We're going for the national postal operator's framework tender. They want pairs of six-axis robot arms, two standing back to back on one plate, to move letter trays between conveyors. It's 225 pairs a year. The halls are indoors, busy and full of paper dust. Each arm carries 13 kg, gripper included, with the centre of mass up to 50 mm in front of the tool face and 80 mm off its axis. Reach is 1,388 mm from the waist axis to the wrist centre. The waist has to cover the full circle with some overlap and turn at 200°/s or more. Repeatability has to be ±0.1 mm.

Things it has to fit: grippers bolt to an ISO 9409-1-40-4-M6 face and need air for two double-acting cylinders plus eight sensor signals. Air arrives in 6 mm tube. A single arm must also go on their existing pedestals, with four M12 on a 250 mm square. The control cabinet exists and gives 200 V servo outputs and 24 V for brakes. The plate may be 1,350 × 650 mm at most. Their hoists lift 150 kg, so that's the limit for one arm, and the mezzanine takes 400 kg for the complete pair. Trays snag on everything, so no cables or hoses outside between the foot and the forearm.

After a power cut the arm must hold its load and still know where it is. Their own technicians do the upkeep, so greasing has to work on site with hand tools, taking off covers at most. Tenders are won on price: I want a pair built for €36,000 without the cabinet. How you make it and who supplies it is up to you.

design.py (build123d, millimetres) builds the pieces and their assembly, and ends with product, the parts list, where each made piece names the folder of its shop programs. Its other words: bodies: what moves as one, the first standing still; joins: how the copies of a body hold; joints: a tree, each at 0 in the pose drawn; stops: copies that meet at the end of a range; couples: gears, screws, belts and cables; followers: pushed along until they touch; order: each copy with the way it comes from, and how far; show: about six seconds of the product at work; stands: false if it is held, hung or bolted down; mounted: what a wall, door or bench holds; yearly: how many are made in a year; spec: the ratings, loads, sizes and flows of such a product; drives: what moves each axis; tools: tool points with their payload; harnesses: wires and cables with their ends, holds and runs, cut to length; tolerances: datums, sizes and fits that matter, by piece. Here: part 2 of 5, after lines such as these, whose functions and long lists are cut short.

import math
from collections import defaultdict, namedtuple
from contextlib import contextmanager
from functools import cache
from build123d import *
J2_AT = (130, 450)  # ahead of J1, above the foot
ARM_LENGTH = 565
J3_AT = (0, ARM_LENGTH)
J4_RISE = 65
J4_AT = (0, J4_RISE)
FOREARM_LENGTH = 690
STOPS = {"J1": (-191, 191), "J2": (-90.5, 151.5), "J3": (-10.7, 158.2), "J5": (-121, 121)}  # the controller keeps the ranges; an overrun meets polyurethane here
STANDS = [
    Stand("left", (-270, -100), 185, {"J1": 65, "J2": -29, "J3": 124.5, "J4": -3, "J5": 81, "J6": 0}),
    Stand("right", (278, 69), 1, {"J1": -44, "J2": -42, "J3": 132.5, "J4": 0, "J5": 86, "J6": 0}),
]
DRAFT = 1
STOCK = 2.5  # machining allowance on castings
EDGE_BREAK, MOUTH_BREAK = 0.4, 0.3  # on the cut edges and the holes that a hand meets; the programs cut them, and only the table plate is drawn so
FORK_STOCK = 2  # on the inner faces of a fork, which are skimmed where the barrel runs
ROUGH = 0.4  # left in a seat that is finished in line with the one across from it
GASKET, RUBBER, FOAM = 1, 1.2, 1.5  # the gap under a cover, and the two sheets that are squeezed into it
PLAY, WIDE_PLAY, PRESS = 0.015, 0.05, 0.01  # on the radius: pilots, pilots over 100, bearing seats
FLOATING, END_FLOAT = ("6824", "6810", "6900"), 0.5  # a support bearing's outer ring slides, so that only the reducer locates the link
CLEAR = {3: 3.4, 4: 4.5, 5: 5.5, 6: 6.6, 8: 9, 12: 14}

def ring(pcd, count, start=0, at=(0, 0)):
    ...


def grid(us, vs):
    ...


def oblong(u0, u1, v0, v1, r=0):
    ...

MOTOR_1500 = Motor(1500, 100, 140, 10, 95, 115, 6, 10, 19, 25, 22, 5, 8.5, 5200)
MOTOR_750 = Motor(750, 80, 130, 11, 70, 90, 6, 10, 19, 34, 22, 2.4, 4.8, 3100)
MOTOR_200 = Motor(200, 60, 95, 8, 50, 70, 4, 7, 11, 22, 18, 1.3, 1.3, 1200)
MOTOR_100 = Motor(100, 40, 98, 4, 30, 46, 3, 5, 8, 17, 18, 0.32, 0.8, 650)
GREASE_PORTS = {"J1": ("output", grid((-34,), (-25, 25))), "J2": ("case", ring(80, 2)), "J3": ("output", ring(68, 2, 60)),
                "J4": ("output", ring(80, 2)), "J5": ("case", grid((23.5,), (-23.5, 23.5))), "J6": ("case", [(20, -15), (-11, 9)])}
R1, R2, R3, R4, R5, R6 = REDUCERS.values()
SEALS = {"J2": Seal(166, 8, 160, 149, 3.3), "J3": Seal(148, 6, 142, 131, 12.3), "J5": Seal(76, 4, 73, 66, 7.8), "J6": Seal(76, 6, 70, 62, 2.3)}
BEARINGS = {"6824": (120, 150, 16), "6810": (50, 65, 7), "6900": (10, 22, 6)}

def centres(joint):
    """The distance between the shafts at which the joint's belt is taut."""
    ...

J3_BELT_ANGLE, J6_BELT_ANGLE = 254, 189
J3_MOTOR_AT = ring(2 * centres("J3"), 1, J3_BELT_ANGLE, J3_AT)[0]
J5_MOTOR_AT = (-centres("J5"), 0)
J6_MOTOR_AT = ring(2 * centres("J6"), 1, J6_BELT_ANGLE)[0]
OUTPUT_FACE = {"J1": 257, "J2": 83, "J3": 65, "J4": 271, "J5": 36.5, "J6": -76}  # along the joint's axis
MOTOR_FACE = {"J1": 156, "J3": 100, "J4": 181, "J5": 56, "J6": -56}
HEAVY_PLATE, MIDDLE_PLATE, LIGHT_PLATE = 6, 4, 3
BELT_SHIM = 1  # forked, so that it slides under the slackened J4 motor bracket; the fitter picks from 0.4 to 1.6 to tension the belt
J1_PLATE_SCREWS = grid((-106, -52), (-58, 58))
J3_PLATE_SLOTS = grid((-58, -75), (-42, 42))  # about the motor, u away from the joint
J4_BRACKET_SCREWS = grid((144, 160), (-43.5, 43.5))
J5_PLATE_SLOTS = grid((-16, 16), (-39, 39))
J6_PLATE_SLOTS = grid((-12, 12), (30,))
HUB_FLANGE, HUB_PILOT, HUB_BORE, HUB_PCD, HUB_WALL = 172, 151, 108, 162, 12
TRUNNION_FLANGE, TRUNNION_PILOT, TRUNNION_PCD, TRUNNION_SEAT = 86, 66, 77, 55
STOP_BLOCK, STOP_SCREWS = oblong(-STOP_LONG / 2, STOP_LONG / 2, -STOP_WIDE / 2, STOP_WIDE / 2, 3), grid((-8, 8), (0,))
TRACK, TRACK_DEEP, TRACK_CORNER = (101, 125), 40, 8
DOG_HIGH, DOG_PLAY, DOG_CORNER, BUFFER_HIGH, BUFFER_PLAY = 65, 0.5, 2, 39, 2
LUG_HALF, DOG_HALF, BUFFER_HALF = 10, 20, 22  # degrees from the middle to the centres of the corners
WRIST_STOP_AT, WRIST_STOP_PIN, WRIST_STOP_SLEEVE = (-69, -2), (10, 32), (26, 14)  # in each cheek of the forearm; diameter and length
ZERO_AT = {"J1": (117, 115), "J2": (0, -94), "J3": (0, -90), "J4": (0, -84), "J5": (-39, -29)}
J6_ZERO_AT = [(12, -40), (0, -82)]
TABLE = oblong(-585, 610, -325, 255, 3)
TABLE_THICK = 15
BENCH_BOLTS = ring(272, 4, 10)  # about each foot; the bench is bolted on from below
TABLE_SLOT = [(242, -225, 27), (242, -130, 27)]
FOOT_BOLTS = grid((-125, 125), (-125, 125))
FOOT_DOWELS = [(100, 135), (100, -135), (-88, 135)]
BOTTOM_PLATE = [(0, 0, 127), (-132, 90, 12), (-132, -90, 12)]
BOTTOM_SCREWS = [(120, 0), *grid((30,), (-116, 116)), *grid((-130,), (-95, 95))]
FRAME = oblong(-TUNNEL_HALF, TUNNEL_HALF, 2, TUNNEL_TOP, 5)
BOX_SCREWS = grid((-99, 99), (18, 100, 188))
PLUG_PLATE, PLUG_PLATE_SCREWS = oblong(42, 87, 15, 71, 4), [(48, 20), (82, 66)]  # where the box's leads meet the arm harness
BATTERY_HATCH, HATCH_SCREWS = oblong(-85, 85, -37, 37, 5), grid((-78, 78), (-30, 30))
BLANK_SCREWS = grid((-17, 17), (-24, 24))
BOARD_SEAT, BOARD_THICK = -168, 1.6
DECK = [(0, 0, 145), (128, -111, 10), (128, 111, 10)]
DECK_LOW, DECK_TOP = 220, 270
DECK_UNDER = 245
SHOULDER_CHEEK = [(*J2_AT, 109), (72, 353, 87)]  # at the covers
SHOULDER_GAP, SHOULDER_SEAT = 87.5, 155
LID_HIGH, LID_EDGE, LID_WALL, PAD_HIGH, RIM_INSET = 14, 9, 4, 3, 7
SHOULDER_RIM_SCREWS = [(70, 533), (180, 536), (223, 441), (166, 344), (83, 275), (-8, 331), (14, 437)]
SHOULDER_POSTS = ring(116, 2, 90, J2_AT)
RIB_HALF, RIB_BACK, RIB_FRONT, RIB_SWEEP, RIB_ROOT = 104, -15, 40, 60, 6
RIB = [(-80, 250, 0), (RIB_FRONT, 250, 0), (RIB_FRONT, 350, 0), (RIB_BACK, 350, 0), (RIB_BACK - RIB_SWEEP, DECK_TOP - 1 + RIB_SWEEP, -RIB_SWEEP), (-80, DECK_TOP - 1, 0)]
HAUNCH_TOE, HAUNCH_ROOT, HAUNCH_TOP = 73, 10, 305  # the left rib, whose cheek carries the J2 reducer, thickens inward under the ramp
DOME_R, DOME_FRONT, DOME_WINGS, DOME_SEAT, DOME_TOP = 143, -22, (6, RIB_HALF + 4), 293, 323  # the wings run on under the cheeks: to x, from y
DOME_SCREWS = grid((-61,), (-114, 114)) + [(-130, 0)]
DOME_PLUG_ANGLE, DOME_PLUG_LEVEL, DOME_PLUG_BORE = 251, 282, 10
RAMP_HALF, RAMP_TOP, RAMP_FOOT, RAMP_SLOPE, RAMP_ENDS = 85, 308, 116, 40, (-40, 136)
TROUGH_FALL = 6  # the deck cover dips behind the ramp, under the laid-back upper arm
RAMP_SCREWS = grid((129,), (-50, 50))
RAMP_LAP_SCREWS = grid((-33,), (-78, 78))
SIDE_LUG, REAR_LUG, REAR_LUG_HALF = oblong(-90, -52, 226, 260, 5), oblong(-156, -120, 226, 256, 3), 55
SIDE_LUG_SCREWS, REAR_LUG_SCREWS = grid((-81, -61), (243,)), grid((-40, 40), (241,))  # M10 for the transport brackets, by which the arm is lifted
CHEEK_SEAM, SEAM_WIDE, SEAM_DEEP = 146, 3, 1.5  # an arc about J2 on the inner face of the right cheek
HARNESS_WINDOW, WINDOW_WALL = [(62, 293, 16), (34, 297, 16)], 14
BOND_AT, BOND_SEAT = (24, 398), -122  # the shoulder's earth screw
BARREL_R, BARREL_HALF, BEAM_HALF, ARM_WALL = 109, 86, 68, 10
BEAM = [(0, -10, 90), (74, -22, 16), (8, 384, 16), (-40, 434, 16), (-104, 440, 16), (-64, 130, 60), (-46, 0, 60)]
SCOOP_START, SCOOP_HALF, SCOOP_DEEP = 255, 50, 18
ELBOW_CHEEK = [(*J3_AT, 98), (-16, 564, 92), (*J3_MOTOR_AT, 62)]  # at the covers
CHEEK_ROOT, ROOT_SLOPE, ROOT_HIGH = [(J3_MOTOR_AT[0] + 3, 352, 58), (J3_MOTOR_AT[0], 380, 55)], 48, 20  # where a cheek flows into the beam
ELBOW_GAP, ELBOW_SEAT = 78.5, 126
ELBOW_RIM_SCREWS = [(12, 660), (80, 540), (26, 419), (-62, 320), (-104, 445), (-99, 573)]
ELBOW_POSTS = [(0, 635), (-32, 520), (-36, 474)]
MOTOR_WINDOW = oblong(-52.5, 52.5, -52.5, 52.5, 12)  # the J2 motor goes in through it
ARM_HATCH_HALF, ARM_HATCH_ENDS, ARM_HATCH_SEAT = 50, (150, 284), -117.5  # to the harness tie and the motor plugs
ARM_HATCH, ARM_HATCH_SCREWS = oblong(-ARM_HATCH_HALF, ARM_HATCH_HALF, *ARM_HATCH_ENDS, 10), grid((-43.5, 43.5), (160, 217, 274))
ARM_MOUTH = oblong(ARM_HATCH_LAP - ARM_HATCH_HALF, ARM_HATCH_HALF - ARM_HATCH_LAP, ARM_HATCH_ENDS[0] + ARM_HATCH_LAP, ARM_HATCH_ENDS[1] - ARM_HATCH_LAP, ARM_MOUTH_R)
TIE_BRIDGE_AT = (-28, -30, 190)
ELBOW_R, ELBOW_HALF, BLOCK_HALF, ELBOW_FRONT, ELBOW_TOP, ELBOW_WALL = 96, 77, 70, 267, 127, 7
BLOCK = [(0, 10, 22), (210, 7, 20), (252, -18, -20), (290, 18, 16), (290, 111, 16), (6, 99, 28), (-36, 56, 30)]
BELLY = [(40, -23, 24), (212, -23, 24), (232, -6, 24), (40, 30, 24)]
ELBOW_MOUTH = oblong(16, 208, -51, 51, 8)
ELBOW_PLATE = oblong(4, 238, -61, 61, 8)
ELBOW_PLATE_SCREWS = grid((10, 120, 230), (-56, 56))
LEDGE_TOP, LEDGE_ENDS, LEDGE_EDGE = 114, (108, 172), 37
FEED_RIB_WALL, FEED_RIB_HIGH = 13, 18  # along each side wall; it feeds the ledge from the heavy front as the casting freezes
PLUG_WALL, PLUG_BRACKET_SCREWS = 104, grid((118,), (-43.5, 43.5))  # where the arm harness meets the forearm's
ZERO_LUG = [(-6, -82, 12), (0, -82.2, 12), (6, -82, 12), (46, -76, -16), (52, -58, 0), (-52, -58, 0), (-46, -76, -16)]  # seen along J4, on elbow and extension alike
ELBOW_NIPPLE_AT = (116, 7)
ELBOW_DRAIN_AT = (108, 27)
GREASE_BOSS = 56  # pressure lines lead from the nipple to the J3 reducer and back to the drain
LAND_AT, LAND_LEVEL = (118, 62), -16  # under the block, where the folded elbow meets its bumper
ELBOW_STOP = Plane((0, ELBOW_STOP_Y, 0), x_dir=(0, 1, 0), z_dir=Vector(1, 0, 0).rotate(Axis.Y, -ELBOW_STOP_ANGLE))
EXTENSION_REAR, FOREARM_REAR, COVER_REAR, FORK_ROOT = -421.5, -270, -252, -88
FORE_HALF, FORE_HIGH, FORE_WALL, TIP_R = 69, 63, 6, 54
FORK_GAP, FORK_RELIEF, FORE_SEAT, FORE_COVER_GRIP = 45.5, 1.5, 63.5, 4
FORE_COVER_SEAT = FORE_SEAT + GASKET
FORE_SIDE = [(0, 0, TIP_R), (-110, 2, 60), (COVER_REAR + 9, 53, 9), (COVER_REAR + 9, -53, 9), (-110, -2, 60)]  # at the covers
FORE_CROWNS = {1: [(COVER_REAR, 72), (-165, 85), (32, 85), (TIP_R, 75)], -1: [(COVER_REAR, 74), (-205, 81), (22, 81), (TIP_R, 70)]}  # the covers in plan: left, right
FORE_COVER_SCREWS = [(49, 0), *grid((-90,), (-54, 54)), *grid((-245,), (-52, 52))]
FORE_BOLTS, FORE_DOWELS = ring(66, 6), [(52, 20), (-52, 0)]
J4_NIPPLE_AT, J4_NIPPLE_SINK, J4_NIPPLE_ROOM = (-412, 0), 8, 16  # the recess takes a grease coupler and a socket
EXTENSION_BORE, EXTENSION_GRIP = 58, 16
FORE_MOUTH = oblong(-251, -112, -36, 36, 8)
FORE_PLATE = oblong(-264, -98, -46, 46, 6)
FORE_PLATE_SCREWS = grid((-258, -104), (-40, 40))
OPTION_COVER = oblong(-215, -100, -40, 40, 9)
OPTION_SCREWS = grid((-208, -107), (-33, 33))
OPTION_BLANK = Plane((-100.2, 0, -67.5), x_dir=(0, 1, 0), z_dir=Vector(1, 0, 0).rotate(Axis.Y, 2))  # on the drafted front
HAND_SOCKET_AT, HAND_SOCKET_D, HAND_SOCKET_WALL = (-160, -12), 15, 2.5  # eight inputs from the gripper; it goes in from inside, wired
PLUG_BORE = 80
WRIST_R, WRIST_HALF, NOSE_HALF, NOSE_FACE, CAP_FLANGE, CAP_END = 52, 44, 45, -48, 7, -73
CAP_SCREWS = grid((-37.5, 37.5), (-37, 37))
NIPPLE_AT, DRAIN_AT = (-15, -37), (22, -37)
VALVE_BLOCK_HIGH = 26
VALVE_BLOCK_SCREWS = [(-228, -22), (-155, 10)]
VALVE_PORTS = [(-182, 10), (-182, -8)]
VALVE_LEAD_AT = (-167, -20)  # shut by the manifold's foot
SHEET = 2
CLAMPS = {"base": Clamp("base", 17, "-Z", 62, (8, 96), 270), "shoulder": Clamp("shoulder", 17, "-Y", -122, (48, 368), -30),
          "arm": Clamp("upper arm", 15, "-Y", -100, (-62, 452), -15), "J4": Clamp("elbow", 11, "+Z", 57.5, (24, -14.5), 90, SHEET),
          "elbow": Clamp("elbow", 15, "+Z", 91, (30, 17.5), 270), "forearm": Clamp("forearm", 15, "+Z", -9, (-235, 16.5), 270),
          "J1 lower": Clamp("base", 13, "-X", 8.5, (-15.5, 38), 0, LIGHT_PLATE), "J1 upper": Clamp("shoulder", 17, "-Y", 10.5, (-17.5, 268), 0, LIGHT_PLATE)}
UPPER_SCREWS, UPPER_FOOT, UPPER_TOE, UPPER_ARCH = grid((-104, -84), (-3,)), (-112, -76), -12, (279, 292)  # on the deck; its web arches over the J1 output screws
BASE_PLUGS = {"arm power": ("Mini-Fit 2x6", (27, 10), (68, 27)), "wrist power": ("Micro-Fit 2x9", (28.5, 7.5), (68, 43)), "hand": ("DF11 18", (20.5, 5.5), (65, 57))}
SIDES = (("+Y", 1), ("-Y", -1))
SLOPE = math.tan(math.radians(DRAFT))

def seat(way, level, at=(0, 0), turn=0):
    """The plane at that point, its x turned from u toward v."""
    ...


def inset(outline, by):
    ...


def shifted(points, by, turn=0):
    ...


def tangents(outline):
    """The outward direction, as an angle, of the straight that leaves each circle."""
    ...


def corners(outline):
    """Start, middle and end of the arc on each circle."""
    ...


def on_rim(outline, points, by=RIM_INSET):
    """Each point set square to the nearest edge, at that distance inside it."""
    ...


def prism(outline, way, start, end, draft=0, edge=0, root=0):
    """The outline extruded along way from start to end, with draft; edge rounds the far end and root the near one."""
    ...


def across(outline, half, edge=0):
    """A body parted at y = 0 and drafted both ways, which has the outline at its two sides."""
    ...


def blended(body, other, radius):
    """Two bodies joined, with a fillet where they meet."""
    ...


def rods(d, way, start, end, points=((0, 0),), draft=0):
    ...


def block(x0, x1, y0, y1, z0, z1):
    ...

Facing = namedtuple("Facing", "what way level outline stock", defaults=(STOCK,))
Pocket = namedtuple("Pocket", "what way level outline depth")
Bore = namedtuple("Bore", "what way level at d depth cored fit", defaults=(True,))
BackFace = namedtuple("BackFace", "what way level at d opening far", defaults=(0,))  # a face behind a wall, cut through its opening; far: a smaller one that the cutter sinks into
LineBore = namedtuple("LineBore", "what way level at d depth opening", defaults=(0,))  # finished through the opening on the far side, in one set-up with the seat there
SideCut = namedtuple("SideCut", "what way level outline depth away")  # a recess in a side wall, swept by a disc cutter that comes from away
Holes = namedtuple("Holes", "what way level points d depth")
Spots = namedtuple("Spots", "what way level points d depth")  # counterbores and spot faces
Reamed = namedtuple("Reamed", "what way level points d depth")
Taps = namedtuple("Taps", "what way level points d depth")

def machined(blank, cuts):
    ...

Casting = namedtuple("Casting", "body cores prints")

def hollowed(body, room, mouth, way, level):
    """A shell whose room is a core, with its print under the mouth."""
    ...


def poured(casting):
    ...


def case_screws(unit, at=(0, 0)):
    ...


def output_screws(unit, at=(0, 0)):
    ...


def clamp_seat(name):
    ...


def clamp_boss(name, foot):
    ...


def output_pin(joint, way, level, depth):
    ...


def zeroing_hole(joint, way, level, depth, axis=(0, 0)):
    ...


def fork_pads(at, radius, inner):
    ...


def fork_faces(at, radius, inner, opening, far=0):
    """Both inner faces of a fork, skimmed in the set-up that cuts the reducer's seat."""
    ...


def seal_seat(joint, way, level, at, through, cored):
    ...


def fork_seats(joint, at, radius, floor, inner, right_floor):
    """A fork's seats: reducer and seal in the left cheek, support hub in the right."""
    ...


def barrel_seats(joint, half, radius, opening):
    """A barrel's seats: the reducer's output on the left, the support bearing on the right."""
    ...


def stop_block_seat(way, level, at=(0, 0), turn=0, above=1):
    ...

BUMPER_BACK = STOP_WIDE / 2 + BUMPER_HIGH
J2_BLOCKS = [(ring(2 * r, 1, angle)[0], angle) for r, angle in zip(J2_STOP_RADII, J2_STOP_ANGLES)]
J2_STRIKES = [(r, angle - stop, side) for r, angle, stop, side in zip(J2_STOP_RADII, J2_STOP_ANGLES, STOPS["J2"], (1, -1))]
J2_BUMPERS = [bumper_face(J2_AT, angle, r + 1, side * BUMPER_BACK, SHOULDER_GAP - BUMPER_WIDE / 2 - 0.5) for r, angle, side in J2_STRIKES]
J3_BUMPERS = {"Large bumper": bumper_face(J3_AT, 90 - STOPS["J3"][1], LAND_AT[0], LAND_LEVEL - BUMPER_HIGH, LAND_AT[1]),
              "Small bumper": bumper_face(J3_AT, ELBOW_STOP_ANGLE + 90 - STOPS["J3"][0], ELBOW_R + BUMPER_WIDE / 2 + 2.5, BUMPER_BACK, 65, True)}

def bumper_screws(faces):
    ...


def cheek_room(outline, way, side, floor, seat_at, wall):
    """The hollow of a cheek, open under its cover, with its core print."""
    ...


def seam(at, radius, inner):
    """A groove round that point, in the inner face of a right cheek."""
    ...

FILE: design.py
@cache
def cast_shoulder():
    rim = on_rim(SHOULDER_CHEEK, SHOULDER_RIM_SCREWS)
    boss = [(-17, BUMPER_BACK + 3, 3), (18, BUMPER_BACK + 3, 3), (-10, BUMPER_BACK + 32, 4), (-30, BUMPER_BACK + 32, 4)]
    bumper_bosses = [prism(shifted([(radial + u, side * v, r) for u, v, r in boss[::side]], J2_AT, angle), "-Y", SHOULDER_GAP, BEAM_HALF + 3) for radial, angle, side in J2_STRIKES]
    flank = shifted(grid((TRACK[0], 139), (-DOG_CORNER,)), (0, 0), LUG_HALF)
    between = [(RIB_ROOT - SHOULDER_GAP, DECK_TOP + RIB_ROOT, RIB_ROOT), (HAUNCH_TOE, DECK_TOP + HAUNCH_ROOT, HAUNCH_ROOT),
               (SHOULDER_GAP - RIB_SWEEP, HAUNCH_TOP, RIB_SWEEP), (SHOULDER_GAP, J2_AT[1], 0), (-SHOULDER_GAP, J2_AT[1], 0)]
    with BuildPart() as ribs:
        add(across(RIB, RIB_HALF))
        add(prism(between, "+X", -DOME_R, DOME_R), mode=Mode.SUBTRACT)
    with BuildPart() as body:
        add(prism(DECK[:2] + [(130, 0, 10)] + DECK[2:], "+Z", DECK_LOW - 8, DECK_TOP))
        add(across(oblong(-160, 160, DECK_LOW - 1.5, 300, 1), 150), mode=Mode.INTERSECT)
        add(blended(across(SHOULDER_CHEEK, SHOULDER_SEAT + STOCK), across(oblong(10, 137.5, 246, 312, 10), 120, 9), 8))  # cheeks and buttresses
        add(ribs.part)
        add([prism(inset(SIDE_LUG, -1), "+Y", 100, SHOULDER_SEAT + 1, DRAFT, 3), across(REAR_LUG, REAR_LUG_HALF, 2)])  # for the transport brackets
        add(bumper_bosses)
    fork = [block(-175, 275, -SHOULDER_GAP, SHOULDER_GAP, DECK_TOP, 595), block(-175, 175, -150, 150, DECK_TOP, 292)]
    with BuildPart() as gap:
        add(fork[1])
        add(body.part, mode=Mode.SUBTRACT)
        add(fork[0])
        add([ribs.part, *bumper_bosses, *fork_pads(J2_AT, BARREL_R, SHOULDER_GAP)], mode=Mode.SUBTRACT)
        add(seam(J2_AT, CHEEK_SEAM, SHOULDER_GAP) & block(88, 200, -100, 0, DECK_TOP, J2_AT[1]))
    skirt = [prism(inset(DECK, 9), "-Z", DECK_UNDER, DECK_LOW - 40)]
    with BuildPart() as under:
        add(skirt)
        add(prism([(-u, v, 0) for u, v in flank] + [(-u, -v, 0) for u, v in flank[::-1]], "-Z", DECK_UNDER, DECK_LOW - 1.5), mode=Mode.SUBTRACT)  # the lug that meets the J1 dog
        add(rods(15, "-Z", DECK_UNDER, DECK_LOW - 1.5, [ZERO_AT["J1"]]), mode=Mode.SUBTRACT)
        add(rods(R1.out_d - 2 * STOCK, "+Z", DECK_UNDER, OUTPUT_FACE["J1"] - STOCK) + rods(100, "+Z", DECK_UNDER, DECK_TOP))
    with BuildPart() as left:
        add(cheek_room(SHOULDER_CHEEK, "+Y", 1, 113, SHOULDER_SEAT, 8))
        add(rods(SEALS["J2"].shoulder - 2 * STOCK, "+Y", SHOULDER_GAP - FORK_STOCK, 120, [J2_AT]))
    with BuildPart() as right:
        add(cheek_room(SHOULDER_CHEEK, "-Y", -1, 100, SHOULDER_SEAT, 8))
        add(rods(13, "-Y", -90, -SHOULDER_SEAT - STOCK, rim), mode=Mode.SUBTRACT)
        add(clamp_boss("shoulder", -90) + rods(13, "-Y", -90, BOND_SEAT - 2, [BOND_AT]), mode=Mode.SUBTRACT)
        add(rods(HUB_PILOT - 2 * STOCK, "-Y", FORK_STOCK - SHOULDER_GAP, -110, [J2_AT]))
        add(prism(HARNESS_WINDOW, "-Y", -SHOULDER_GAP, -112))
    cheeks = [cheek_room(SHOULDER_CHEEK, way, side, 120, SHOULDER_SEAT, 8) for way, side in SIDES]
    return Casting(body.part, [gap.part, under.part, left.part, right.part], fork + skirt + cheeks)


def cuts_shoulder():
    face = OUTPUT_FACE["J1"]
    return [Facing("skirt", "-Z", DECK_LOW, oblong(-150, 150, -150, 150), 4.5),
            Bore("output pilot", "-Z", DECK_UNDER, (0, 0), R1.out_d, face - DECK_UNDER, 100),
            Holes("output screws", "-Z", face, output_screws(R1), CLEAR[8], 14),
            output_pin("J1", "-Z", face, 7), zeroing_hole("J1", "-Z", DECK_LOW, 10),
            BackFace("screw seats", "-Z", DECK_TOP - 1, (0, 0), R1.out_pcd + 16, 100),
            Taps("cover screws", "+Z", DECK_TOP, RAMP_SCREWS + DOME_SCREWS, 4, 9), Taps("bracket screws", "+Z", DECK_TOP, UPPER_SCREWS, 5, 11),
            Taps("transport bracket screws", "+Y", SHOULDER_SEAT, SIDE_LUG_SCREWS, 10, 22), Taps("transport bracket screws", "-X", REAR_LUG[0][0] - 3.3, REAR_LUG_SCREWS, 10, 16),
            *(Facing("cover seat", way, side * SHOULDER_SEAT, oblong(-95, 242, 225, 562)) for way, side in SIDES),
            *fork_seats("J2", J2_AT, BARREL_R, 113, SHOULDER_GAP, -100),
            Taps("cover screws", "-Y", -SHOULDER_SEAT, on_rim(SHOULDER_CHEEK, SHOULDER_RIM_SCREWS), 4, 10),
            *clamp_seat("shoulder"),
            Spots("earth seat", "-Y", BOND_SEAT - 2, [BOND_AT], 16, 2), Taps("earth screw", "-Y", BOND_SEAT, [BOND_AT], 4, 10),
            *bumper_screws(J2_BUMPERS)]


def make_shoulder():
    return machined(poured(cast_shoulder()), cuts_shoulder())


def beam_front():
    """The plane of the beam's front face at y = 0: x up along it, z out of it."""
    outline = inset(BEAM, -BEAM_HALF * SLOPE)
    (u, v), angle = corners(outline)[1][2], tangents(outline)[1]
    return Plane((u, 0, v), x_dir=(-math.sin(angle), 0, math.cos(angle)), z_dir=(math.cos(angle), 0, math.sin(angle)))


def scoop(grow, deep, draft=40, edge=8):
    """The hollow in the beam's front that the elbow's belly folds into."""
    outline = [(SCOOP_START + 52, 0, 30), (SCOOP_START + 115, 22 - SCOOP_HALF, 24), (470, 22 - SCOOP_HALF, 24), (470, SCOOP_HALF - 22, 24), (SCOOP_START + 115, SCOOP_HALF - 22, 24)]
    front = beam_front()
    return prism(inset(outline, -grow), Plane(front.origin, front.x_dir, -front.z_dir), -1, deep, draft, edge)


@cache
def cast_upper_arm():
    rim, front = on_rim(ELBOW_CHEEK, ELBOW_RIM_SCREWS), beam_front()
    fold, back = J3_BUMPERS.values()
    boss = [(p.X, p.Z, 2) for p in (fold.from_local_coords((-22, 0, -2)), back.from_local_coords((0, -8, -2)), back.from_local_coords((0, 26, -2)),
                                    fold.from_local_coords((24, 0, -24)), fold.from_local_coords((18, 0, -2)))]  # carries both J3 bumpers
    with BuildPart() as body:
        add(blended(across([(0, 0, BARREL_R)], BARREL_HALF + STOCK), across(BEAM, BEAM_HALF, 7), 10))
        add(across(ELBOW_CHEEK, ELBOW_SEAT + STOCK))
        for way, side in SIDES:  # the cheeks flow into the beam
            add(prism(CHEEK_ROOT, way, side * (BEAM_HALF - 2), side * (BEAM_HALF - 2 + ROOT_HIGH), ROOT_SLOPE))
    with BuildPart() as notch:  # the front face runs on between the barrel's rims, down to the crease
        with BuildSketch(Plane(front.origin, front.y_dir, front.x_dir).offset(-50)) as section:
            Polygon((0, 0), (BEAM_HALF - 1, -(BEAM_HALF - 1) * SLOPE), (BEAM_HALF + 14, 45), (-BEAM_HALF - 14, 45), (1 - BEAM_HALF, -(BEAM_HALF - 1) * SLOPE), align=None)
            fillet(section.vertices().sort_by(Axis.Y)[:2], 9)
        extrude(amount=175)
    fork = [block(-150, 135, -ELBOW_GAP, ELBOW_GAP, 345, 700), block(20, 135, -ELBOW_GAP, ELBOW_GAP, 235, 345)]
    with BuildPart() as gap:
        add(fork)
        add(across(BEAM, BEAM_HALF, 7), mode=Mode.SUBTRACT)
        add(across([(*J3_MOTOR_AT, ELBOW_CHEEK[2][2] + 0.5)], ELBOW_SEAT + STOCK), mode=Mode.SUBTRACT)
        add([scoop(0, SCOOP_DEEP), scoop(5, 4, 68, 0)])  # the second eases its rim
        add(seam(J3_MOTOR_AT, ELBOW_CHEEK[2][2] + 2, ELBOW_GAP) & block(-150, 135, -100, 0, J3_MOTOR_AT[1] + 20, ARM_LENGTH))
        add(prism(shifted(oblong(110, 185, -49, -15, 15), J3_AT, 90 - STOPS["J3"][1] - 4), "+Y", -SCOOP_HALF + 8, SCOOP_HALF - 8, edge=14, root=14))  # room for the belly when the bumper is squeezed
        add([prism(boss, "+Y", SCOOP_HALF + 2, ELBOW_GAP), *fork_pads(J3_AT, ELBOW_R + 1, ELBOW_GAP)], mode=Mode.SUBTRACT)
    prints = [prism(inset(MOTOR_WINDOW, 2), "+Y", 60, BARREL_HALF + 35), *rods(138, "-Y", -50, -BARREL_HALF - 35), prism(ARM_MOUTH, "-X", -100, ARM_HATCH_SEAT - 40),
              *(cheek_room(ELBOW_CHEEK, way, side, 100, ELBOW_SEAT, 6) for way, side in SIDES)]
    with BuildPart() as core:
        add(prism(inset(BEAM, ARM_WALL), "+Y", ARM_WALL - BEAM_HALF, BEAM_HALF - ARM_WALL, edge=4, root=4))
        add(scoop(ARM_WALL, SCOOP_DEEP + ARM_WALL), mode=Mode.SUBTRACT)
        add(prism([(0, 0, BARREL_R - ARM_WALL - 2)], "+Y", -63, OUTPUT_FACE["J2"] - 14, edge=4, root=4).split(front.offset(-ARM_WALL - 3), Keep.BOTTOM))
        x, y, z = TIE_BRIDGE_AT
        add(rods(12, "+Y", -70, y + 6, grid((x,), (z - 18, z + 18))) + rods(9, "+Z", z - 18, z + 18, [(x, y)]), mode=Mode.SUBTRACT)
        add([prism(shifted(inset(STOP_BLOCK, -3), at, turn), "+Y", 45, BEAM_HALF + 2) for at, turn in J2_BLOCKS], mode=Mode.SUBTRACT)
        add(prism(inset(ARM_HATCH, -10), "-X", ARM_HATCH_SEAT + ARM_WALL, -130), mode=Mode.SUBTRACT)
        add(prints[:3])
        add(rods(108, "+Y", -100, 100, [J3_MOTOR_AT]))
        foot = BEAM_HALF - ARM_WALL - 1
        for way, side in SIDES:  # the cheeks' roots are cored to a wall of 12
            add(prism(inset(CHEEK_ROOT, 8), way, side * foot, side * (foot + ROOT_HIGH + 3), ROOT_SLOPE))
        add(cheek_room(ELBOW_CHEEK, "+Y", 1, 93, ELBOW_SEAT, 6))
        add(cheek_room(ELBOW_CHEEK, "-Y", -1, 91, ELBOW_SEAT, 6))
        add(rods(SEALS["J3"].shoulder - 2 * STOCK, "+Y", ELBOW_GAP - FORK_STOCK, 100, [J3_AT]) + rods(HUB_PILOT - 2 * STOCK, "-Y", FORK_STOCK - ELBOW_GAP, -100, [J3_AT]))
        add(rods(8.5, "-Y", -104, -ELBOW_SEAT - STOCK, rim) + clamp_boss("arm", -85), mode=Mode.SUBTRACT)
        add(rods(14, "+Y", 85, MOTOR_FACE["J3"] + 2, shifted(J3_PLATE_SLOTS, J3_MOTOR_AT, J3_BELT_ANGLE)) + rods(11, "+Y", 85, 117, ELBOW_POSTS[2:]), mode=Mode.SUBTRACT)
    return Casting(body.part, [notch.part, gap.part, core.part], prints + fork + [notch.part])


def cuts_upper_arm():
    plate, post = shifted(J3_PLATE_SLOTS, J3_MOTOR_AT, J3_BELT_ANGLE), OUTPUT_FACE["J3"] + R3.out_long + R3.thick
    return [*(Facing("cover seat", way, side * ELBOW_SEAT, oblong(-120, 101, 312, 666)) for way, side in SIDES),
            Pocket("motor window", "+Y", BARREL_HALF + STOCK, MOTOR_WINDOW, 21),
            *barrel_seats("J2", BARREL_HALF, BARREL_R, 104),
            *fork_seats("J3", J3_AT, ELBOW_R + 1, 93, ELBOW_GAP, -91),
            Spots("motor plate seats", "+Y", MOTOR_FACE["J3"] + 2, plate, 16, 2), Taps("motor plate screws", "+Y", MOTOR_FACE["J3"], plate, 6, 12),
            Spots("post seat", "+Y", post + 2, ELBOW_POSTS[2:], 16, 2), Taps("cover post", "+Y", post, ELBOW_POSTS[2:], 4, 9),
            *(cut for at, turn in J2_BLOCKS for cut in stop_block_seat("+Y", BEAM_HALF, at, turn, 4)),
            *bumper_screws(J3_BUMPERS.values()),
            Holes("origin mark", "+X", BARREL_R + 0.5, [(81, 0)], 4, 3),
            SideCut("hatch seat", "+Y", ARM_HATCH_HALF + 1, [(ARM_HATCH_SEAT - 25, z, 25) for z in ARM_HATCH_ENDS], 2 * ARM_HATCH_HALF + 2, (-12, 0)),
            Taps("hatch screws", "-X", ARM_HATCH_SEAT, ARM_HATCH_SCREWS, 4, 12),
            Taps("cover screws", "-Y", -ELBOW_SEAT, on_rim(ELBOW_CHEEK, ELBOW_RIM_SCREWS), 4, 10),
            *clamp_seat("arm")]


def make_upper_arm():
    return machined(poured(cast_upper_arm()), cuts_upper_arm())

@cache
def cast_elbow():
    wall = OUTPUT_FACE["J4"] - R4.out_long - R4.thick - 12
    with BuildPart() as body:
        add(blended(blended(across(BLOCK, BLOCK_HALF, 8), across(BELLY, 43, 21), 10), across([(0, 0, ELBOW_R)], ELBOW_HALF + STOCK), 6))
        add(prism(shifted(ZERO_LUG, J4_AT), "+X", 230, 280))
        add(prism(oblong(90, LAND_AT[0] + 21, LAND_LEVEL - 0.55, 0, 2), "+Y", 30, BLOCK_HALF - 0.5, DRAFT, 1))
        add(across(oblong(-120, ELBOW_FRONT + 2, -120, 150, 1), 90), mode=Mode.INTERSECT)
        add(across(oblong(3, 239, 112, ELBOW_TOP + 1.5, 1), 61.5))
    prints = [*rods(100, "+Y", 40, ELBOW_HALF + 35), *rods(138, "-Y", -40, -ELBOW_HALF - 35), prism(ELBOW_MOUTH, "+Z", LEDGE_TOP + 2, ELBOW_TOP + 35),
              *rods(R4.d - 2 * STOCK, "+X", wall + 12 + STOCK, ELBOW_FRONT + 35, [J4_AT])]
    with BuildPart() as core:
        add(prism(inset(BLOCK, ELBOW_WALL), "+Y", ELBOW_WALL - BLOCK_HALF, BLOCK_HALF - ELBOW_WALL, edge=4, root=4))
        add(block(wall, 320, -80, 80, -60, 140), mode=Mode.SUBTRACT)
        add(prism(inset(BELLY, 6), "+Y", -37, 37, edge=15, root=15))
        add(block(wall, 320, -80, 80, J4_RISE - R4.d / 2 - 10, 140), mode=Mode.SUBTRACT)
        add(prism([(0, 0, ELBOW_R - ELBOW_WALL)], "+Y", -54, 62, edge=4, root=4))
        add(rods(154, "+Y", OUTPUT_FACE["J3"] - 14, 80) + rods(182, "-Y", -54, -80), mode=Mode.SUBTRACT)
        for way, side in SIDES:  # ledges for the motor bracket and the plug bracket
            add(prism(oblong(*LEDGE_ENDS, LEDGE_TOP - 10, LEDGE_TOP + 2, 1), way, side * LEDGE_EDGE, side * 70), mode=Mode.SUBTRACT)
            add(prism(oblong(LEDGE_ENDS[0], wall + 5, LEDGE_TOP - FEED_RIB_HIGH, LEDGE_TOP, 2), way, side * (BLOCK_HALF - FEED_RIB_WALL), side * BLOCK_HALF, root=1.5), mode=Mode.SUBTRACT)
        add(prism([(*CLAMPS["elbow"].screw, 7), (34, 70, 7)], "+Z", 77, 88), mode=Mode.SUBTRACT)
        add(clamp_boss("elbow", 86) + rods(14, "-Y", BLOCK_HALF, GREASE_BOSS, [ELBOW_NIPPLE_AT, ELBOW_DRAIN_AT]), mode=Mode.SUBTRACT)
        add(prism(inset(STOP_BLOCK, -4), ELBOW_STOP, 71, ELBOW_R + 5), mode=Mode.SUBTRACT)
        add(prints)
        add(rods(SEALS["J3"].spigot - 2 * STOCK, "+Y", OUTPUT_FACE["J3"] + STOCK, ELBOW_HALF + STOCK) + rods(92, "+X", wall - 5, wall + 20, [J4_AT]))
    return Casting(body.part, [core.part], prints)


def cuts_elbow():
    case, ports = OUTPUT_FACE["J4"] - R4.out_long - R4.thick, [ELBOW_NIPPLE_AT, ELBOW_DRAIN_AT]
    return [*barrel_seats("J3", ELBOW_HALF, ELBOW_R, 100),
            Spots("grease port seats", "+Y", BLOCK_HALF, ports, 10, 1.5), Taps("grease ports", "+Y", BLOCK_HALF - 1.5, ports, 5, 15),
            *stop_block_seat(ELBOW_STOP, ELBOW_R, above=3),
            Facing("plate seat", "+Z", ELBOW_TOP, oblong(-5, 272, -70, 70), 3),
            Taps("plate screws", "+Z", ELBOW_TOP, ELBOW_PLATE_SCREWS, 4, 9),
            Pocket("bracket seats", "+Z", LEDGE_TOP + 2, oblong(LEDGE_ENDS[0] - 11, LEDGE_ENDS[1] + 11, -50.5, 50.5, 10.5), 2),
            Taps("bracket screws", "+Z", LEDGE_TOP, J4_BRACKET_SCREWS, 5, 12), Taps("plug bracket screws", "+Z", LEDGE_TOP, PLUG_BRACKET_SCREWS, 4, 12),
            *clamp_seat("elbow"),
            Facing("front", "+X", ELBOW_FRONT, oblong(-72, 72, -32, 130), 4),
            Bore("reducer seat", "+X", ELBOW_FRONT, J4_AT, R4.d, ELBOW_FRONT - case, 92),
            Taps("reducer screws", "+X", case, case_screws(R4, J4_AT), R4.m, 14),
            zeroing_hole("J4", "+X", ELBOW_FRONT, 10, J4_AT)]


def make_elbow():
    return machined(poured(cast_elbow()), cuts_elbow())


def fore_section(x0, x1):
    """A length of the forearm's full section, crowned for draft."""
    u, v, r = FORE_HALF - 8, FORE_HIGH - 9, 8
    crown = v + u * SLOPE
    tube = prism([(-u, -v, r), (0, -crown, r), (u, -v, r), (u, v, r), (0, crown, r), (-u, v, r)], "+X", x0 - 3, x1 + 3)
    return tube & across(oblong(x0, x1, -90, 90, 1), FORE_HALF + 1)


@cache
def cast_extension():
    with BuildPart() as body:
        add(fore_section(EXTENSION_REAR - 2, FOREARM_REAR + 2))
        add(prism(ZERO_LUG, "+X", -440, -370) & across([(EXTENSION_REAR, -110, 1), (-416, -110, 1), (-380, -56, 1), (EXTENSION_REAR, -56, 1)], 55))
    prints = [*rods(EXTENSION_BORE, "-X", -390, EXTENSION_REAR - 35), *rods(50, "+X", -300, FOREARM_REAR + 35)]
    with BuildPart() as core:
        add(prism(oblong(FORE_WALL - FORE_HALF, FORE_HALF - FORE_WALL, -56, 56, 8), "+X", EXTENSION_REAR + EXTENSION_GRIP + 5, FOREARM_REAR - 13, edge=5, root=5))
        add(prints)
    return Casting(body.part, [core.part], prints)


def cuts_extension():
    face, ways = OUTPUT_FACE["J4"] - FOREARM_LENGTH, GREASE_PORTS["J4"][1]
    mouths = [("-Y", J4_NIPPLE_SINK - FORE_HALF), ("+Y", FORE_HALF)]
    return [Facing("rear", "-X", EXTENSION_REAR, oblong(-72, 72, -96, 66), 3.5),
            Bore("output pilot", "-X", EXTENSION_REAR, (0, 0), R4.out_d, face - EXTENSION_REAR, EXTENSION_BORE),
            BackFace("screw seats", "-X", face + EXTENSION_GRIP, (0, 0), R4.out_pcd + 12, EXTENSION_BORE),
            Holes("output screws", "-X", face, output_screws(R4), CLEAR[R4.out_m], EXTENSION_GRIP + 1),
            output_pin("J4", "-X", face, 7), zeroing_hole("J4", "-X", EXTENSION_REAR, 26),
            Holes("grease ways", "-X", face, ways, 3, J4_NIPPLE_AT[0] - face + 1),
            Spots("nipple seat", "-Y", -FORE_HALF, [J4_NIPPLE_AT], J4_NIPPLE_ROOM, J4_NIPPLE_SINK),
            *(Taps("grease port", way, level, [J4_NIPPLE_AT], 5, 6.5) for way, level in mouths),
            *(Holes("grease way", way, level, [J4_NIPPLE_AT], 4.2, abs(level) - ways[0][0] + 1) for way, level in mouths),
            Pocket("pry notch", "-Y", -FORE_HALF, oblong(FOREARM_REAR - 3, FOREARM_REAR + 6, -14, 2, 2.2), 3),
            Facing("front", "+X", FOREARM_REAR, oblong(-72, 72, -66, 66), 3.5),
            Holes("driver access", "+X", FOREARM_REAR, output_screws(R4), 11, 14),
            Taps("forearm screws", "+X", FOREARM_REAR, FORE_BOLTS, 6, 15),
            Reamed("dowels", "+X", FOREARM_REAR, FORE_DOWELS, 6, 8)]


def make_extension():
    return machined(poured(cast_extension()), cuts_extension())


@cache
def cast_forearm():
    with BuildPart() as body:
        add(across(FORE_SIDE[:2] + [(-262, 60, 2), (-262, -60, 2)] + FORE_SIDE[4:], FORE_SEAT + 2))
        add(fore_section(FOREARM_REAR - 2, COVER_REAR - 2))
        add(across(oblong(-265, -97, 50, FORE_HIGH + 2.5, 1), 47))  # seats of the top plate and the option cover
        add(across(oblong(-216, -99, -FORE_HIGH - 2.5, -50, 1), 41))
    fork = [block(FORK_ROOT, 90, -FORK_GAP - FORK_RELIEF, FORK_GAP + FORK_RELIEF, -95, 95)]
    prints = [*rods(46, "-X", -240, FOREARM_REAR - 35), prism(FORE_MOUTH, "+Z", 40, FORE_HIGH + 35), prism(oblong(-200, -115, -26, 26, 6), "-Z", -40, -FORE_HIGH - 35)]
    with BuildPart() as core:
        add(prism(oblong(-49, 49, -55, 55, 6), "+X", FOREARM_REAR + 12, FORK_ROOT - 7, edge=4, root=4))
        add(prism(oblong(-242, -228, -23.2, -12, 3), "+Y", -55, 55), mode=Mode.SUBTRACT)
        add(clamp_boss("forearm", -14), mode=Mode.SUBTRACT)
        add(prints)
        add(prism(shifted(oblong(-33, 33, -31.5, 31.5, 6), J5_MOTOR_AT), "+Y", 40, FORE_SEAT + 2))
        add(prism(shifted(oblong(-23, 23, -21.5, 21.5, 4), J6_MOTOR_AT), "-Y", -40, -FORE_SEAT - 2))
        add(rods(PLUG_BORE, "+X", -110, FORK_ROOT))
    with BuildPart() as gap:
        add(fork)
        add(fork_pads((0, 0), TIP_R - 0.5, FORK_GAP), mode=Mode.SUBTRACT)
        add(rods(TRUNNION_PILOT - 2 * STOCK, "+Y", -FORE_SEAT - 2, FORE_SEAT + 2))
    return Casting(body.part, [gap.part, core.part], prints + fork)


def cuts_forearm():
    case, cored = OUTPUT_FACE["J5"] + R5.out_long, TRUNNION_PILOT - 2 * STOCK
    return [*(Pocket("cover seat", way, side * (FORE_SEAT + 2), oblong(COVER_REAR - 0.5, 70, -80, 80, 11), 2) for way, side in SIDES),
            *(Taps("cover screws", way, side * FORE_SEAT, FORE_COVER_SCREWS, 3, 9) for way, side in SIDES),
            Bore("reducer seat", "+Y", FORE_SEAT, (0, 0), R5.d, FORE_SEAT - case, cored),
            *seal_seat("J5", "+Y", case, (0, 0), 8 + FORK_STOCK, cored),
            *fork_faces((0, 0), TIP_R - 1.5, FORK_GAP, SEALS["J5"].shoulder, TRUNNION_PILOT),
            *(Reamed("stop pin", way, side * FORE_SEAT, [WRIST_STOP_AT], WRIST_STOP_PIN[0] - 2 * PRESS, 18) for way, side in SIDES),
            zeroing_hole("J5", "-Y", -FORE_SEAT, 21),
            Taps("reducer screws", "+Y", case, case_screws(R5), 3, 8),
            Pocket("motor plate seat", "+Y", FORE_SEAT, shifted(oblong(-36, 36, -46, 46, 6), J5_MOTOR_AT), FORE_SEAT - MOTOR_FACE["J5"]),
            Taps("motor plate screws", "+Y", MOTOR_FACE["J5"], shifted(J5_PLATE_SLOTS, J5_MOTOR_AT), 4, 9),
            Bore("trunnion seat", "-Y", -FORE_SEAT, (0, 0), TRUNNION_FLANGE + 1, FORE_SEAT - TRUNNION_SEAT, cored, False),
            Bore("trunnion pilot roughed", "-Y", -TRUNNION_SEAT, (0, 0), TRUNNION_PILOT - ROUGH, 11 + FORK_STOCK, cored),
            LineBore("trunnion pilot in line", "+Y", FORK_STOCK - FORK_GAP, (0, 0), TRUNNION_PILOT, 12.5),
            Taps("trunnion screws", "-Y", -TRUNNION_SEAT, ring(TRUNNION_PCD, 4, 45), 4, 13),
            Pocket("motor plate seat", "-Y", -FORE_SEAT, shifted(oblong(-30, 30, -23, 38, 6), J6_MOTOR_AT), FORE_SEAT + MOTOR_FACE["J6"]),
            Taps("motor plate screws", "-Y", MOTOR_FACE["J6"], shifted(J6_PLATE_SLOTS, J6_MOTOR_AT), 4, 9),
            Facing("top plate seat", "+Z", FORE_HIGH + 0.5, oblong(-268, -94, -50, 50), 3),
            Taps("top plate screws", "+Z", FORE_HIGH + 0.5, FORE_PLATE_SCREWS, 4, 11),
            *clamp_seat("forearm"),
            Facing("option cover seat", "-Z", -FORE_HIGH - 0.5, oblong(-219, -96, -44, 44), 3),
            Taps("option cover screws", "-Z", -FORE_HIGH - 0.5, OPTION_SCREWS, 4, 10),
            Facing("rear", "-X", FOREARM_REAR, oblong(-72, 72, -66, 66), 3.5),
            BackFace("screw seats", "-X", FOREARM_REAR + 10, (0, 0), 77, 46),
            Holes("forearm screws", "-X", FOREARM_REAR, FORE_BOLTS, CLEAR[6], 11),
            Reamed("dowels", "-X", FOREARM_REAR, FORE_DOWELS, 6 + 2 * PLAY, 9)]


def make_forearm():
    return machined(poured(cast_forearm()), cuts_forearm())


@cache
def cast_wrist_housing():
    with BuildPart() as body:
        add(across([(0, 0, WRIST_R)], WRIST_HALF + 2))
        add(across(oblong(-NOSE_HALF, NOSE_HALF + 2, NOSE_FACE - 2, -10, 1), WRIST_HALF + 2))
    prints = [*rods(61, "-Y", 26, -WRIST_HALF - 30), *rods(38, "+Y", 20, WRIST_HALF + 30)]
    with BuildPart() as core:
        add(prism([(0, 12, 32), (-34, 0, 10), (-26, -22, 10), (26, -22, 10), (34, 0, 10)], "+Y", -32, 26.5, edge=3, root=3))
        add(prints)
    return Casting(body.part, [core.part], prints)


def cuts_wrist_housing():
    face, (_, outside, wide) = OUTPUT_FACE["J5"], BEARINGS["6810"]
    case = OUTPUT_FACE["J6"] + R6.out_long + R6.thick
    return [*(Facing("side", way, side * WRIST_HALF, oblong(-55, 55, -55, 55), 2) for way, side in SIDES),
            Bore("output pilot", "+Y", WRIST_HALF, (0, 0), SEALS["J5"].spigot, WRIST_HALF - face, 38),
            BackFace("screw seats", "+Y", face - 8, (0, 0), R5.out_pcd + 9, 38),
            Holes("output screws", "+Y", face, output_screws(R5), CLEAR[4], 9),
            output_pin("J5", "+Y", face, 9),
            Bore("bearing seat", "-Y", -WRIST_HALF, (0, 0), outside + 2 * PLAY, wide + END_FLOAT, 61),
            zeroing_hole("J5", "-Y", -WRIST_HALF, 6),
            Reamed("zeroing hole", "-X", -NOSE_HALF - 1, [J6_ZERO_AT[0]], 4, 6),
            Facing("nose", "-Z", NOSE_FACE, oblong(-50, 50, -48, 48), 5),
            Bore("reducer seat", "-Z", NOSE_FACE, (0, 0), R6.d, case - NOSE_FACE, 0),
            Bore("gear passage", "-Z", case, (0, 0), 38, 18, 0, False),
            Taps("reducer screws", "-Z", case, case_screws(R6), 3, 9),
            Taps("cap screws", "-Z", NOSE_FACE, CAP_SCREWS, 4, 10.5),
            Pocket("nipple seat", "+X", NOSE_HALF + 3, oblong(-30, 30, NOSE_FACE - 5, -23, 4), 3),
            Taps("grease nipple", "+X", NOSE_HALF, [NIPPLE_AT], 5, 7),
            Holes("grease way", "+X", NOSE_HALF, [NIPPLE_AT], 4.2, NOSE_HALF - 18), Holes("grease way", "-Z", case, GREASE_PORTS["J6"][1][:1], 3.5, NIPPLE_AT[1] - case),
            Taps("drain plug", "+X", NOSE_HALF, [DRAIN_AT], 5, 7),
            Holes("drain way", "+X", NOSE_HALF, [DRAIN_AT], 4.2, NOSE_HALF - 18), Holes("drain way", "-Z", case, [(22, DRAIN_AT[0])], 3.5, 16)]


def make_wrist_housing():
    return machined(poured(cast_wrist_housing()), cuts_wrist_housing())


@cache
def cast_wrist_cap():
    with BuildPart() as body:
        add(prism(oblong(-NOSE_HALF, NOSE_HALF + 2, -WRIST_HALF, WRIST_HALF, 3), "-Z", NOSE_FACE + 2, NOSE_FACE - CAP_FLANGE, 2))
        add(rods(2 * WRIST_HALF - 1, "-Z", NOSE_FACE - 1, CAP_END - 2, draft=DRAFT))
        add(rods(SEALS["J6"].shoulder - 4, "+Z", CAP_END - 3, NOSE_FACE + 3, draft=2), mode=Mode.SUBTRACT)
    return Casting(body.part, [], [])


def cuts_wrist_cap():
    return [Facing("flange", "+Z", NOSE_FACE, oblong(-54, 54, -54, 54), 2),
            Bore("reducer pilot", "+Z", NOSE_FACE, (0, 0), R6.d, 15, 64),
            *seal_seat("J6", "+Z", NOSE_FACE - 15, (0, 0), 12.5, 64),
            Holes("cap screws", "+Z", NOSE_FACE, CAP_SCREWS, CLEAR[4], 8),
            Facing("end", "-Z", CAP_END, oblong(-45, 45, -45, 45), 2)]


def make_wrist_cap():
    return machined(poured(cast_wrist_cap()), cuts_wrist_cap())


# Covers: outline, the face it looks along, its seat, height, edge radius, screws, and raised pads (two ends each)
Lid = namedtuple("Lid", "outline way level high edge screws pads")
LIDS = {
    "left shoulder": Lid(SHOULDER_CHEEK, "+Y", SHOULDER_SEAT + GASKET, LID_HIGH, LID_EDGE, SHOULDER_POSTS, [grid((205,), (430, 470)), grid((55,), (430, 470)), grid((56, 86), (327,))]),
    "right shoulder": Lid(SHOULDER_CHEEK, "-Y", -SHOULDER_SEAT - GASKET, LID_HIGH, LID_EDGE, on_rim(SHOULDER_CHEEK, SHOULDER_RIM_SCREWS), [grid((112, 142), (450,)), grid((50, 80), (350,))]),
    "left elbow": Lid(ELBOW_CHEEK, "+Y", ELBOW_SEAT + GASKET, LID_HIGH, LID_EDGE, ELBOW_POSTS, [[(24, 495), (14, 461)], [(-76, 520), (-86, 486)]]),
    "right elbow": Lid(ELBOW_CHEEK, "-Y", -ELBOW_SEAT - GASKET, LID_HIGH, LID_EDGE, on_rim(ELBOW_CHEEK, ELBOW_RIM_SCREWS), [[(24, 495), (14, 461)], [(-72, 513), (-82, 479)]]),
    "option": Lid(OPTION_COVER, "-Z", -FORE_HIGH - 0.5, 11, 3, OPTION_SCREWS, []),
}
LID_SINK = 5  # screw heads lie this deep


def opposite(way):
    return {"+": "-", "-": "+"}[way[0]] + way[1]


@cache
def cast_lid(name):
    lid = LIDS[name]
    out = 1 if lid.way[0] == "+" else -1
    low, top = lid.level - 2 * out, lid.level + lid.high * out
    with BuildPart() as room:
        add(prism(inset(lid.outline, LID_WALL + 1), lid.way, low - out, top - LID_WALL * out, 2, max(lid.edge - LID_WALL, 2)))
        add(rods(13, opposite(lid.way), top, low - 2 * out, lid.screws, 3), mode=Mode.SUBTRACT)
    with BuildPart() as body:
        add(prism(lid.outline, lid.way, low, top, 2, lid.edge))
        for ends in lid.pads:
            add(prism([(*end, 6.5) for end in ends], lid.way, top - out, top + PAD_HIGH * out, 10, 1))
    return hollowed(body.part, room.part, inset(lid.outline, LID_WALL + 0.5), opposite(lid.way), low)


def cuts_lid(name):
    lid = LIDS[name]
    out = 1 if lid.way[0] == "+" else -1
    top = lid.level + lid.high * out
    if lid.pads:
        more = [Spots("pad dimples", lid.way, top + PAD_HIGH * out, sum(lid.pads, []), 4, 2.5)]
    else:
        more = [Spots("hand socket seat", "+Z", top + LID_WALL, [HAND_SOCKET_AT], 22, LID_WALL - HAND_SOCKET_WALL), Holes("hand socket", lid.way, top, [HAND_SOCKET_AT], HAND_SOCKET_D + 0.2, LID_WALL + 1),
                Taps("blanking screw", OPTION_BLANK, 0, [(0, 0)], 4, 9)]
    return [Facing("seat", opposite(lid.way), lid.level, inset(lid.outline, -8), 2), Holes("screws", opposite(lid.way), lid.level, lid.screws, CLEAR[4], lid.high - LID_SINK + 1),
            Spots("screw heads", lid.way, top, lid.screws, 8, LID_SINK), *more]


def make_cover(name):
    return machined(poured(cast_lid(name)), cuts_lid(name))


def boss_top(side):
    return FORE_CROWNS[side][1][1] + 2


@cache
def cast_forearm_cover(side):
    way, low = "+Y" if side > 0 else "-Y", FORE_COVER_SEAT - 2

    def crowned(wall, edge):
        with BuildPart() as shape:
            with BuildSketch():
                with BuildLine():
                    rear, *middle, tip = ((x + reach, side * (y - wall)) for (x, y), reach in zip(FORE_CROWNS[side], (-2, 0, 0, 2)))
                    FilletPolyline(rear, *middle, tip, radius=40 - wall)
                    Polyline(tip, (tip[0], 0), (rear[0], 0), rear)
                make_face()
            extrude(amount=80, both=True)
            add(prism(inset(FORE_SIDE, wall), way, side * (low - bool(wall)), side * 95, 2), mode=Mode.INTERSECT)
            roof = [e for face in shape.faces() if side * face.normal_at().Y > 0.5 for e in face.edges()]
            fillet([e for e in roof if roof.count(e) == 1], edge)
        return shape.part

    with BuildPart() as room:
        add(crowned(3.8, 2.5))
        add(rods(11.5, opposite(way), side * 85, side * (low - 2), FORE_COVER_SCREWS, 1.5), mode=Mode.SUBTRACT)
    with BuildPart() as body:
        add(crowned(0, 6.3))
        add(rods(12, way, side * (boss_top(side) - 4), side * boss_top(side), grid((-150,), (-42, 42)), 10))
    return hollowed(body.part, room.part, inset(FORE_SIDE, 3.5), opposite(way), side * low)


def cuts_forearm_cover(side):
    way, level = "+Y" if side > 0 else "-Y", side * FORE_COVER_SEAT
    relief = [Bore("room for the J5 unit", opposite(way), level, (0, 0), R5.d + 1.6, 2.8, 80, False)] * (side > 0)
    return [Facing("seat", opposite(way), level, inset(FORE_SIDE, -8), 2), *relief, Holes("screws", opposite(way), level, FORE_COVER_SCREWS, CLEAR[3], FORE_COVER_GRIP + 1),
            Spots("screw heads", way, side * boss_top(side), FORE_COVER_SCREWS, 6, boss_top(side) - FORE_COVER_SEAT - FORE_COVER_GRIP),
            Spots("boss dimples", way, side * boss_top(side), grid((-150,), (-42, 42)), 4, 2.5)]


def make_forearm_cover(side):
    return machined(poured(cast_forearm_cover(side)), cuts_forearm_cover(side))


DOME_PLUG = Plane((*ring(2 * DOME_R - 0.6, 1, DOME_PLUG_ANGLE)[0], DOME_PLUG_LEVEL), x_dir=(0, 0, 1), z_dir=(*ring(2, 1, DOME_PLUG_ANGLE)[0], 0))


@cache
def cast_deck_cover():
    def dome(wall):
        low = DECK_TOP - 2 - bool(wall)
        with BuildPart() as shape:
            with BuildSketch(Plane.XZ) as section:
                Polygon((0, low), (DOME_R - wall, low), (DOME_R - wall - 1, 296 - wall / 2), (108 - wall / 2, DOME_TOP - wall), (0, DOME_TOP - wall), align=None)
                fillet(section.vertices().sort_by(Axis.X)[2:4], 16 - wall)
            revolve(axis=Axis.Z)
            split(bisect_by=Plane((DOME_WINGS[0] - wall, 0, DECK_TOP), z_dir=(1, 0, 2 * SLOPE)), keep=Keep.BOTTOM)
            add(prism(inset(oblong(DOME_FRONT, 50, -DOME_WINGS[1], DOME_WINGS[1], 2), -wall), "+Z", DECK_TOP - 4, DOME_TOP + 1, -2), mode=Mode.SUBTRACT)
            add(prism(inset(SHOULDER_CHEEK[1:], -3 - wall), "+Y", -DOME_R - 1, DOME_R + 1), mode=Mode.SUBTRACT)
            for fall in (0, TROUGH_FALL):
                floor = Plane((RAMP_ENDS[0] - 2, 0, RAMP_TOP - wall)).rotated((0, -fall, 0))
                add(prism(oblong(-150, 50, -RAMP_HALF - 2 - wall, RAMP_HALF + 2 + wall, 12), floor, 0, 40, -20, root=2 + wall), mode=Mode.SUBTRACT)
        return shape.part

    with BuildPart() as room:
        add(dome(LID_WALL))
        add(prism(oblong(-38, 0, -RIB_HALF - 3, RIB_HALF + 3, 4), "+Z", DECK_TOP - 3, RAMP_TOP - LID_WALL, 2) & dome(0))
        add(rods(16, "-Z", RAMP_TOP, RAMP_TOP - 9, RAMP_LAP_SCREWS, 3), mode=Mode.SUBTRACT)
        add(rods(15, "-Z", DOME_TOP, DECK_TOP - 4, DOME_SCREWS, 1.5), mode=Mode.SUBTRACT)
    return hollowed(dome(0), room.part, [(0, 0, DOME_R - LID_WALL + 0.5)], "-Z", DECK_TOP - 2)


def cuts_deck_cover():
    return [Facing("seat", "-Z", DECK_TOP, oblong(-152, DOME_WINGS[0] + 7, -150, 150), 2), Holes("screws", "-Z", DECK_TOP, DOME_SCREWS, CLEAR[4], 24),
            Spots("screw heads", "+Z", DOME_SEAT + 20, DOME_SCREWS, 10, 20), Taps("ramp screws", "+Z", RAMP_TOP, RAMP_LAP_SCREWS, 4, 11),
            Holes("spare outlet", DOME_PLUG, 0, [(0, 0)], DOME_PLUG_BORE, 7)]


def make_deck_cover():
    return machined(poured(cast_deck_cover()), cuts_deck_cover())


# ================================================================ sheet
def round_holes(d, points):
    return [[(*p, d / 2)] for p in points]


def slots(m, points, travel=2):
    return [[(u - travel, v, CLEAR[m] / 2), (u + travel, v, CLEAR[m] / 2)] for u, v in points]


def plug_windows(plugs):
    return [shifted(oblong(-wide / 2, wide / 2, -high / 2, high / 2, 0.3), at) for _, (wide, high), at in plugs.values()]


def motor_screws(motor, at=(0, 0)):
    return ring(motor.pcd, 4, 45, at)


Plate = namedtuple("Plate", "outline way level thick windows cuts edge", defaults=((), 0))


def motor_plate(motor, outline, thick, windows):
    """Drawn about the motor's shaft; the slots tension the belt."""
    return Plate(outline, "+Z", 0, thick, round_holes(motor.pilot + 0.4, [(0, 0)]) + windows, [Taps("motor screws", "+Z", thick, motor_screws(motor), motor.m, thick + 2)])


def gasket(outline, way, thick, wide, screws=()):
    return Plate(inset(outline, 0.3), way, 0, thick, [outline_within(outline, wide), *round_holes(CLEAR[4], screws)])


def outline_within(outline, by):
    """The outline drawn in; a corner that would close keeps a radius of 3."""
    out, angles = [], tangents(outline)
    for (u, v, r), a, b in zip(outline, angles[-1:] + angles, angles):
        back = max(3 + by - r, 0) / (1 + math.cos(b - a))
        out.append((u - back * (math.cos(a) + math.cos(b)), v - back * (math.sin(a) + math.sin(b)), max(r - by, 3)))
    return out


FORE_TOP = FORE_HIGH + 0.5 + GASKET
BLOCK_FOOT = FORE_TOP + LIGHT_PLATE
BLOCK_TOP = BLOCK_FOOT + VALVE_BLOCK_HIGH
AIR_LEVEL = BLOCK_FOOT + 13
TABLE_DOWELS = [p for s in STANDS for p in shifted(FOOT_DOWELS[:2], s.at, s.heading)]
FORE_GASKET_WINDOW = [(0, 0, 45.6), (-110, 0, 49.5), (-230, 41, 8), (-230, -41, 8), (-110, 0, 49.5)]
PLATES = {
    "Table plate": Plate(TABLE, "+Z", 0, TABLE_THICK, [TABLE_SLOT], [Taps("foot bolts", "+Z", TABLE_THICK, [p for s in STANDS for p in shifted(FOOT_BOLTS + BENCH_BOLTS, s.at, s.heading)], 12, TABLE_THICK + 4),
                                                                     Reamed("foot dowels", "+Z", TABLE_THICK, TABLE_DOWELS, 8, TABLE_THICK + 1)], EDGE_BREAK),
    "Bottom plate": Plate(BOTTOM_PLATE, "+Z", 3, SHEET, round_holes(CLEAR[4], BOTTOM_SCREWS)),
    "Battery hatch": Plate(BATTERY_HATCH, "+Z", 0, SHEET, round_holes(CLEAR[4], HATCH_SCREWS)),
    "Blanking plate": Plate(oblong(-30, 30, -31, 31, 5), "+Z", 0, SHEET, round_holes(CLEAR[4], BLANK_SCREWS)),
    "Elbow top plate": Plate(ELBOW_PLATE, "+Z", ELBOW_TOP + GASKET, SHEET, round_holes(CLEAR[4], ELBOW_PLATE_SCREWS)),
    "Forearm top plate": Plate(FORE_PLATE, "+Z", FORE_TOP, LIGHT_PLATE, round_holes(CLEAR[4], FORE_PLATE_SCREWS + VALVE_BLOCK_SCREWS) + round_holes(13, VALVE_PORTS) + round_holes(17, [VALVE_LEAD_AT])),
    "J1 motor plate": motor_plate(MOTOR_1500, oblong(-53, 56, -68, 68, 6), HEAVY_PLATE, slots(6, shifted(J1_PLATE_SCREWS, (centres("J1"), 0)))),
    "J3 motor plate": motor_plate(MOTOR_750, [(0, 0, 52), (-77, 45, 7), (-77, -45, 7)], HEAVY_PLATE, slots(6, J3_PLATE_SLOTS, 1.5)),
    "J5 motor plate": motor_plate(MOTOR_200, oblong(-32, 32, -45, 45, 6), MIDDLE_PLATE, slots(4, J5_PLATE_SLOTS)),
    "J6 motor plate": motor_plate(MOTOR_100, oblong(-27, 27, -22, 37, 6), LIGHT_PLATE, slots(4, J6_PLATE_SLOTS)),
    "Arm hatch": Plate(ARM_HATCH, "+X", ARM_HATCH_SEAT - GASKET - SHEET, SHEET, round_holes(CLEAR[4], ARM_HATCH_SCREWS)),

    "Belt shim": Plate([(181, 4.5, 2), (135, 6.5, 0), (135, 3, 0), (J4_BRACKET_SCREWS[-1][0], 0, -3), (135, -3, 0), (135, -6.5, 0), (181, -4.5, 2)], "+Z", LEDGE_TOP, BELT_SHIM, []),
    "Base plug plate": Plate(PLUG_PLATE, "+X", BOARD_SEAT - SHEET, SHEET, round_holes(CLEAR[3], PLUG_PLATE_SCREWS) + plug_windows(BASE_PLUGS)),
    "Left shoulder gasket": gasket(SHOULDER_CHEEK, "-Y", FOAM, 8),
    "Left elbow gasket": gasket(ELBOW_CHEEK, "-Y", FOAM, 7),
    "Right shoulder gasket": gasket(SHOULDER_CHEEK, "-Y", RUBBER, 12.5, LIDS["right shoulder"].screws),
    "Right elbow gasket": gasket(ELBOW_CHEEK, "-Y", RUBBER, 12.5, LIDS["right elbow"].screws),
    "Box gasket": gasket(FRAME, "+X", RUBBER, 13, BOX_SCREWS),
    "Battery hatch gasket": gasket(BATTERY_HATCH, "+Z", RUBBER, 9, HATCH_SCREWS),
    "Arm hatch gasket": gasket(ARM_HATCH, "+X", RUBBER, 12.5, ARM_HATCH_SCREWS),
    "Elbow top gasket": gasket(ELBOW_PLATE, "+Z", RUBBER, 10, ELBOW_PLATE_SCREWS),
    "Forearm top gasket": gasket(FORE_PLATE, "+Z", RUBBER, 10, FORE_PLATE_SCREWS),
    "Forearm cover gasket": Plate(inset(FORE_SIDE, 0.3), "-Y", 0, RUBBER, [FORE_GASKET_WINDOW, *round_holes(CLEAR[3], FORE_COVER_SCREWS)]),
}


def make_plate(name):
    plate = PLATES[name]
    with BuildPart() as blank:
        add(prism(plate.outline, plate.way, plate.level, plate.level + plate.thick))
        if plate.edge:
            chamfer(blank.faces().filter_by(seat(plate.way, 0)).edges(), plate.edge)
        add([prism(window, plate.way, plate.level, plate.level + plate.thick) for window in plate.windows], mode=Mode.SUBTRACT)
    return machined(blank.part, plate.cuts)


def bend_angles(path):
    headings = [math.atan2(b[1] - a[1], b[0] - a[0]) for a, b in zip(path, path[1:])]
    return headings, [(b - a + math.pi) % math.tau - math.pi for a, b in zip(headings, headings[1:])]
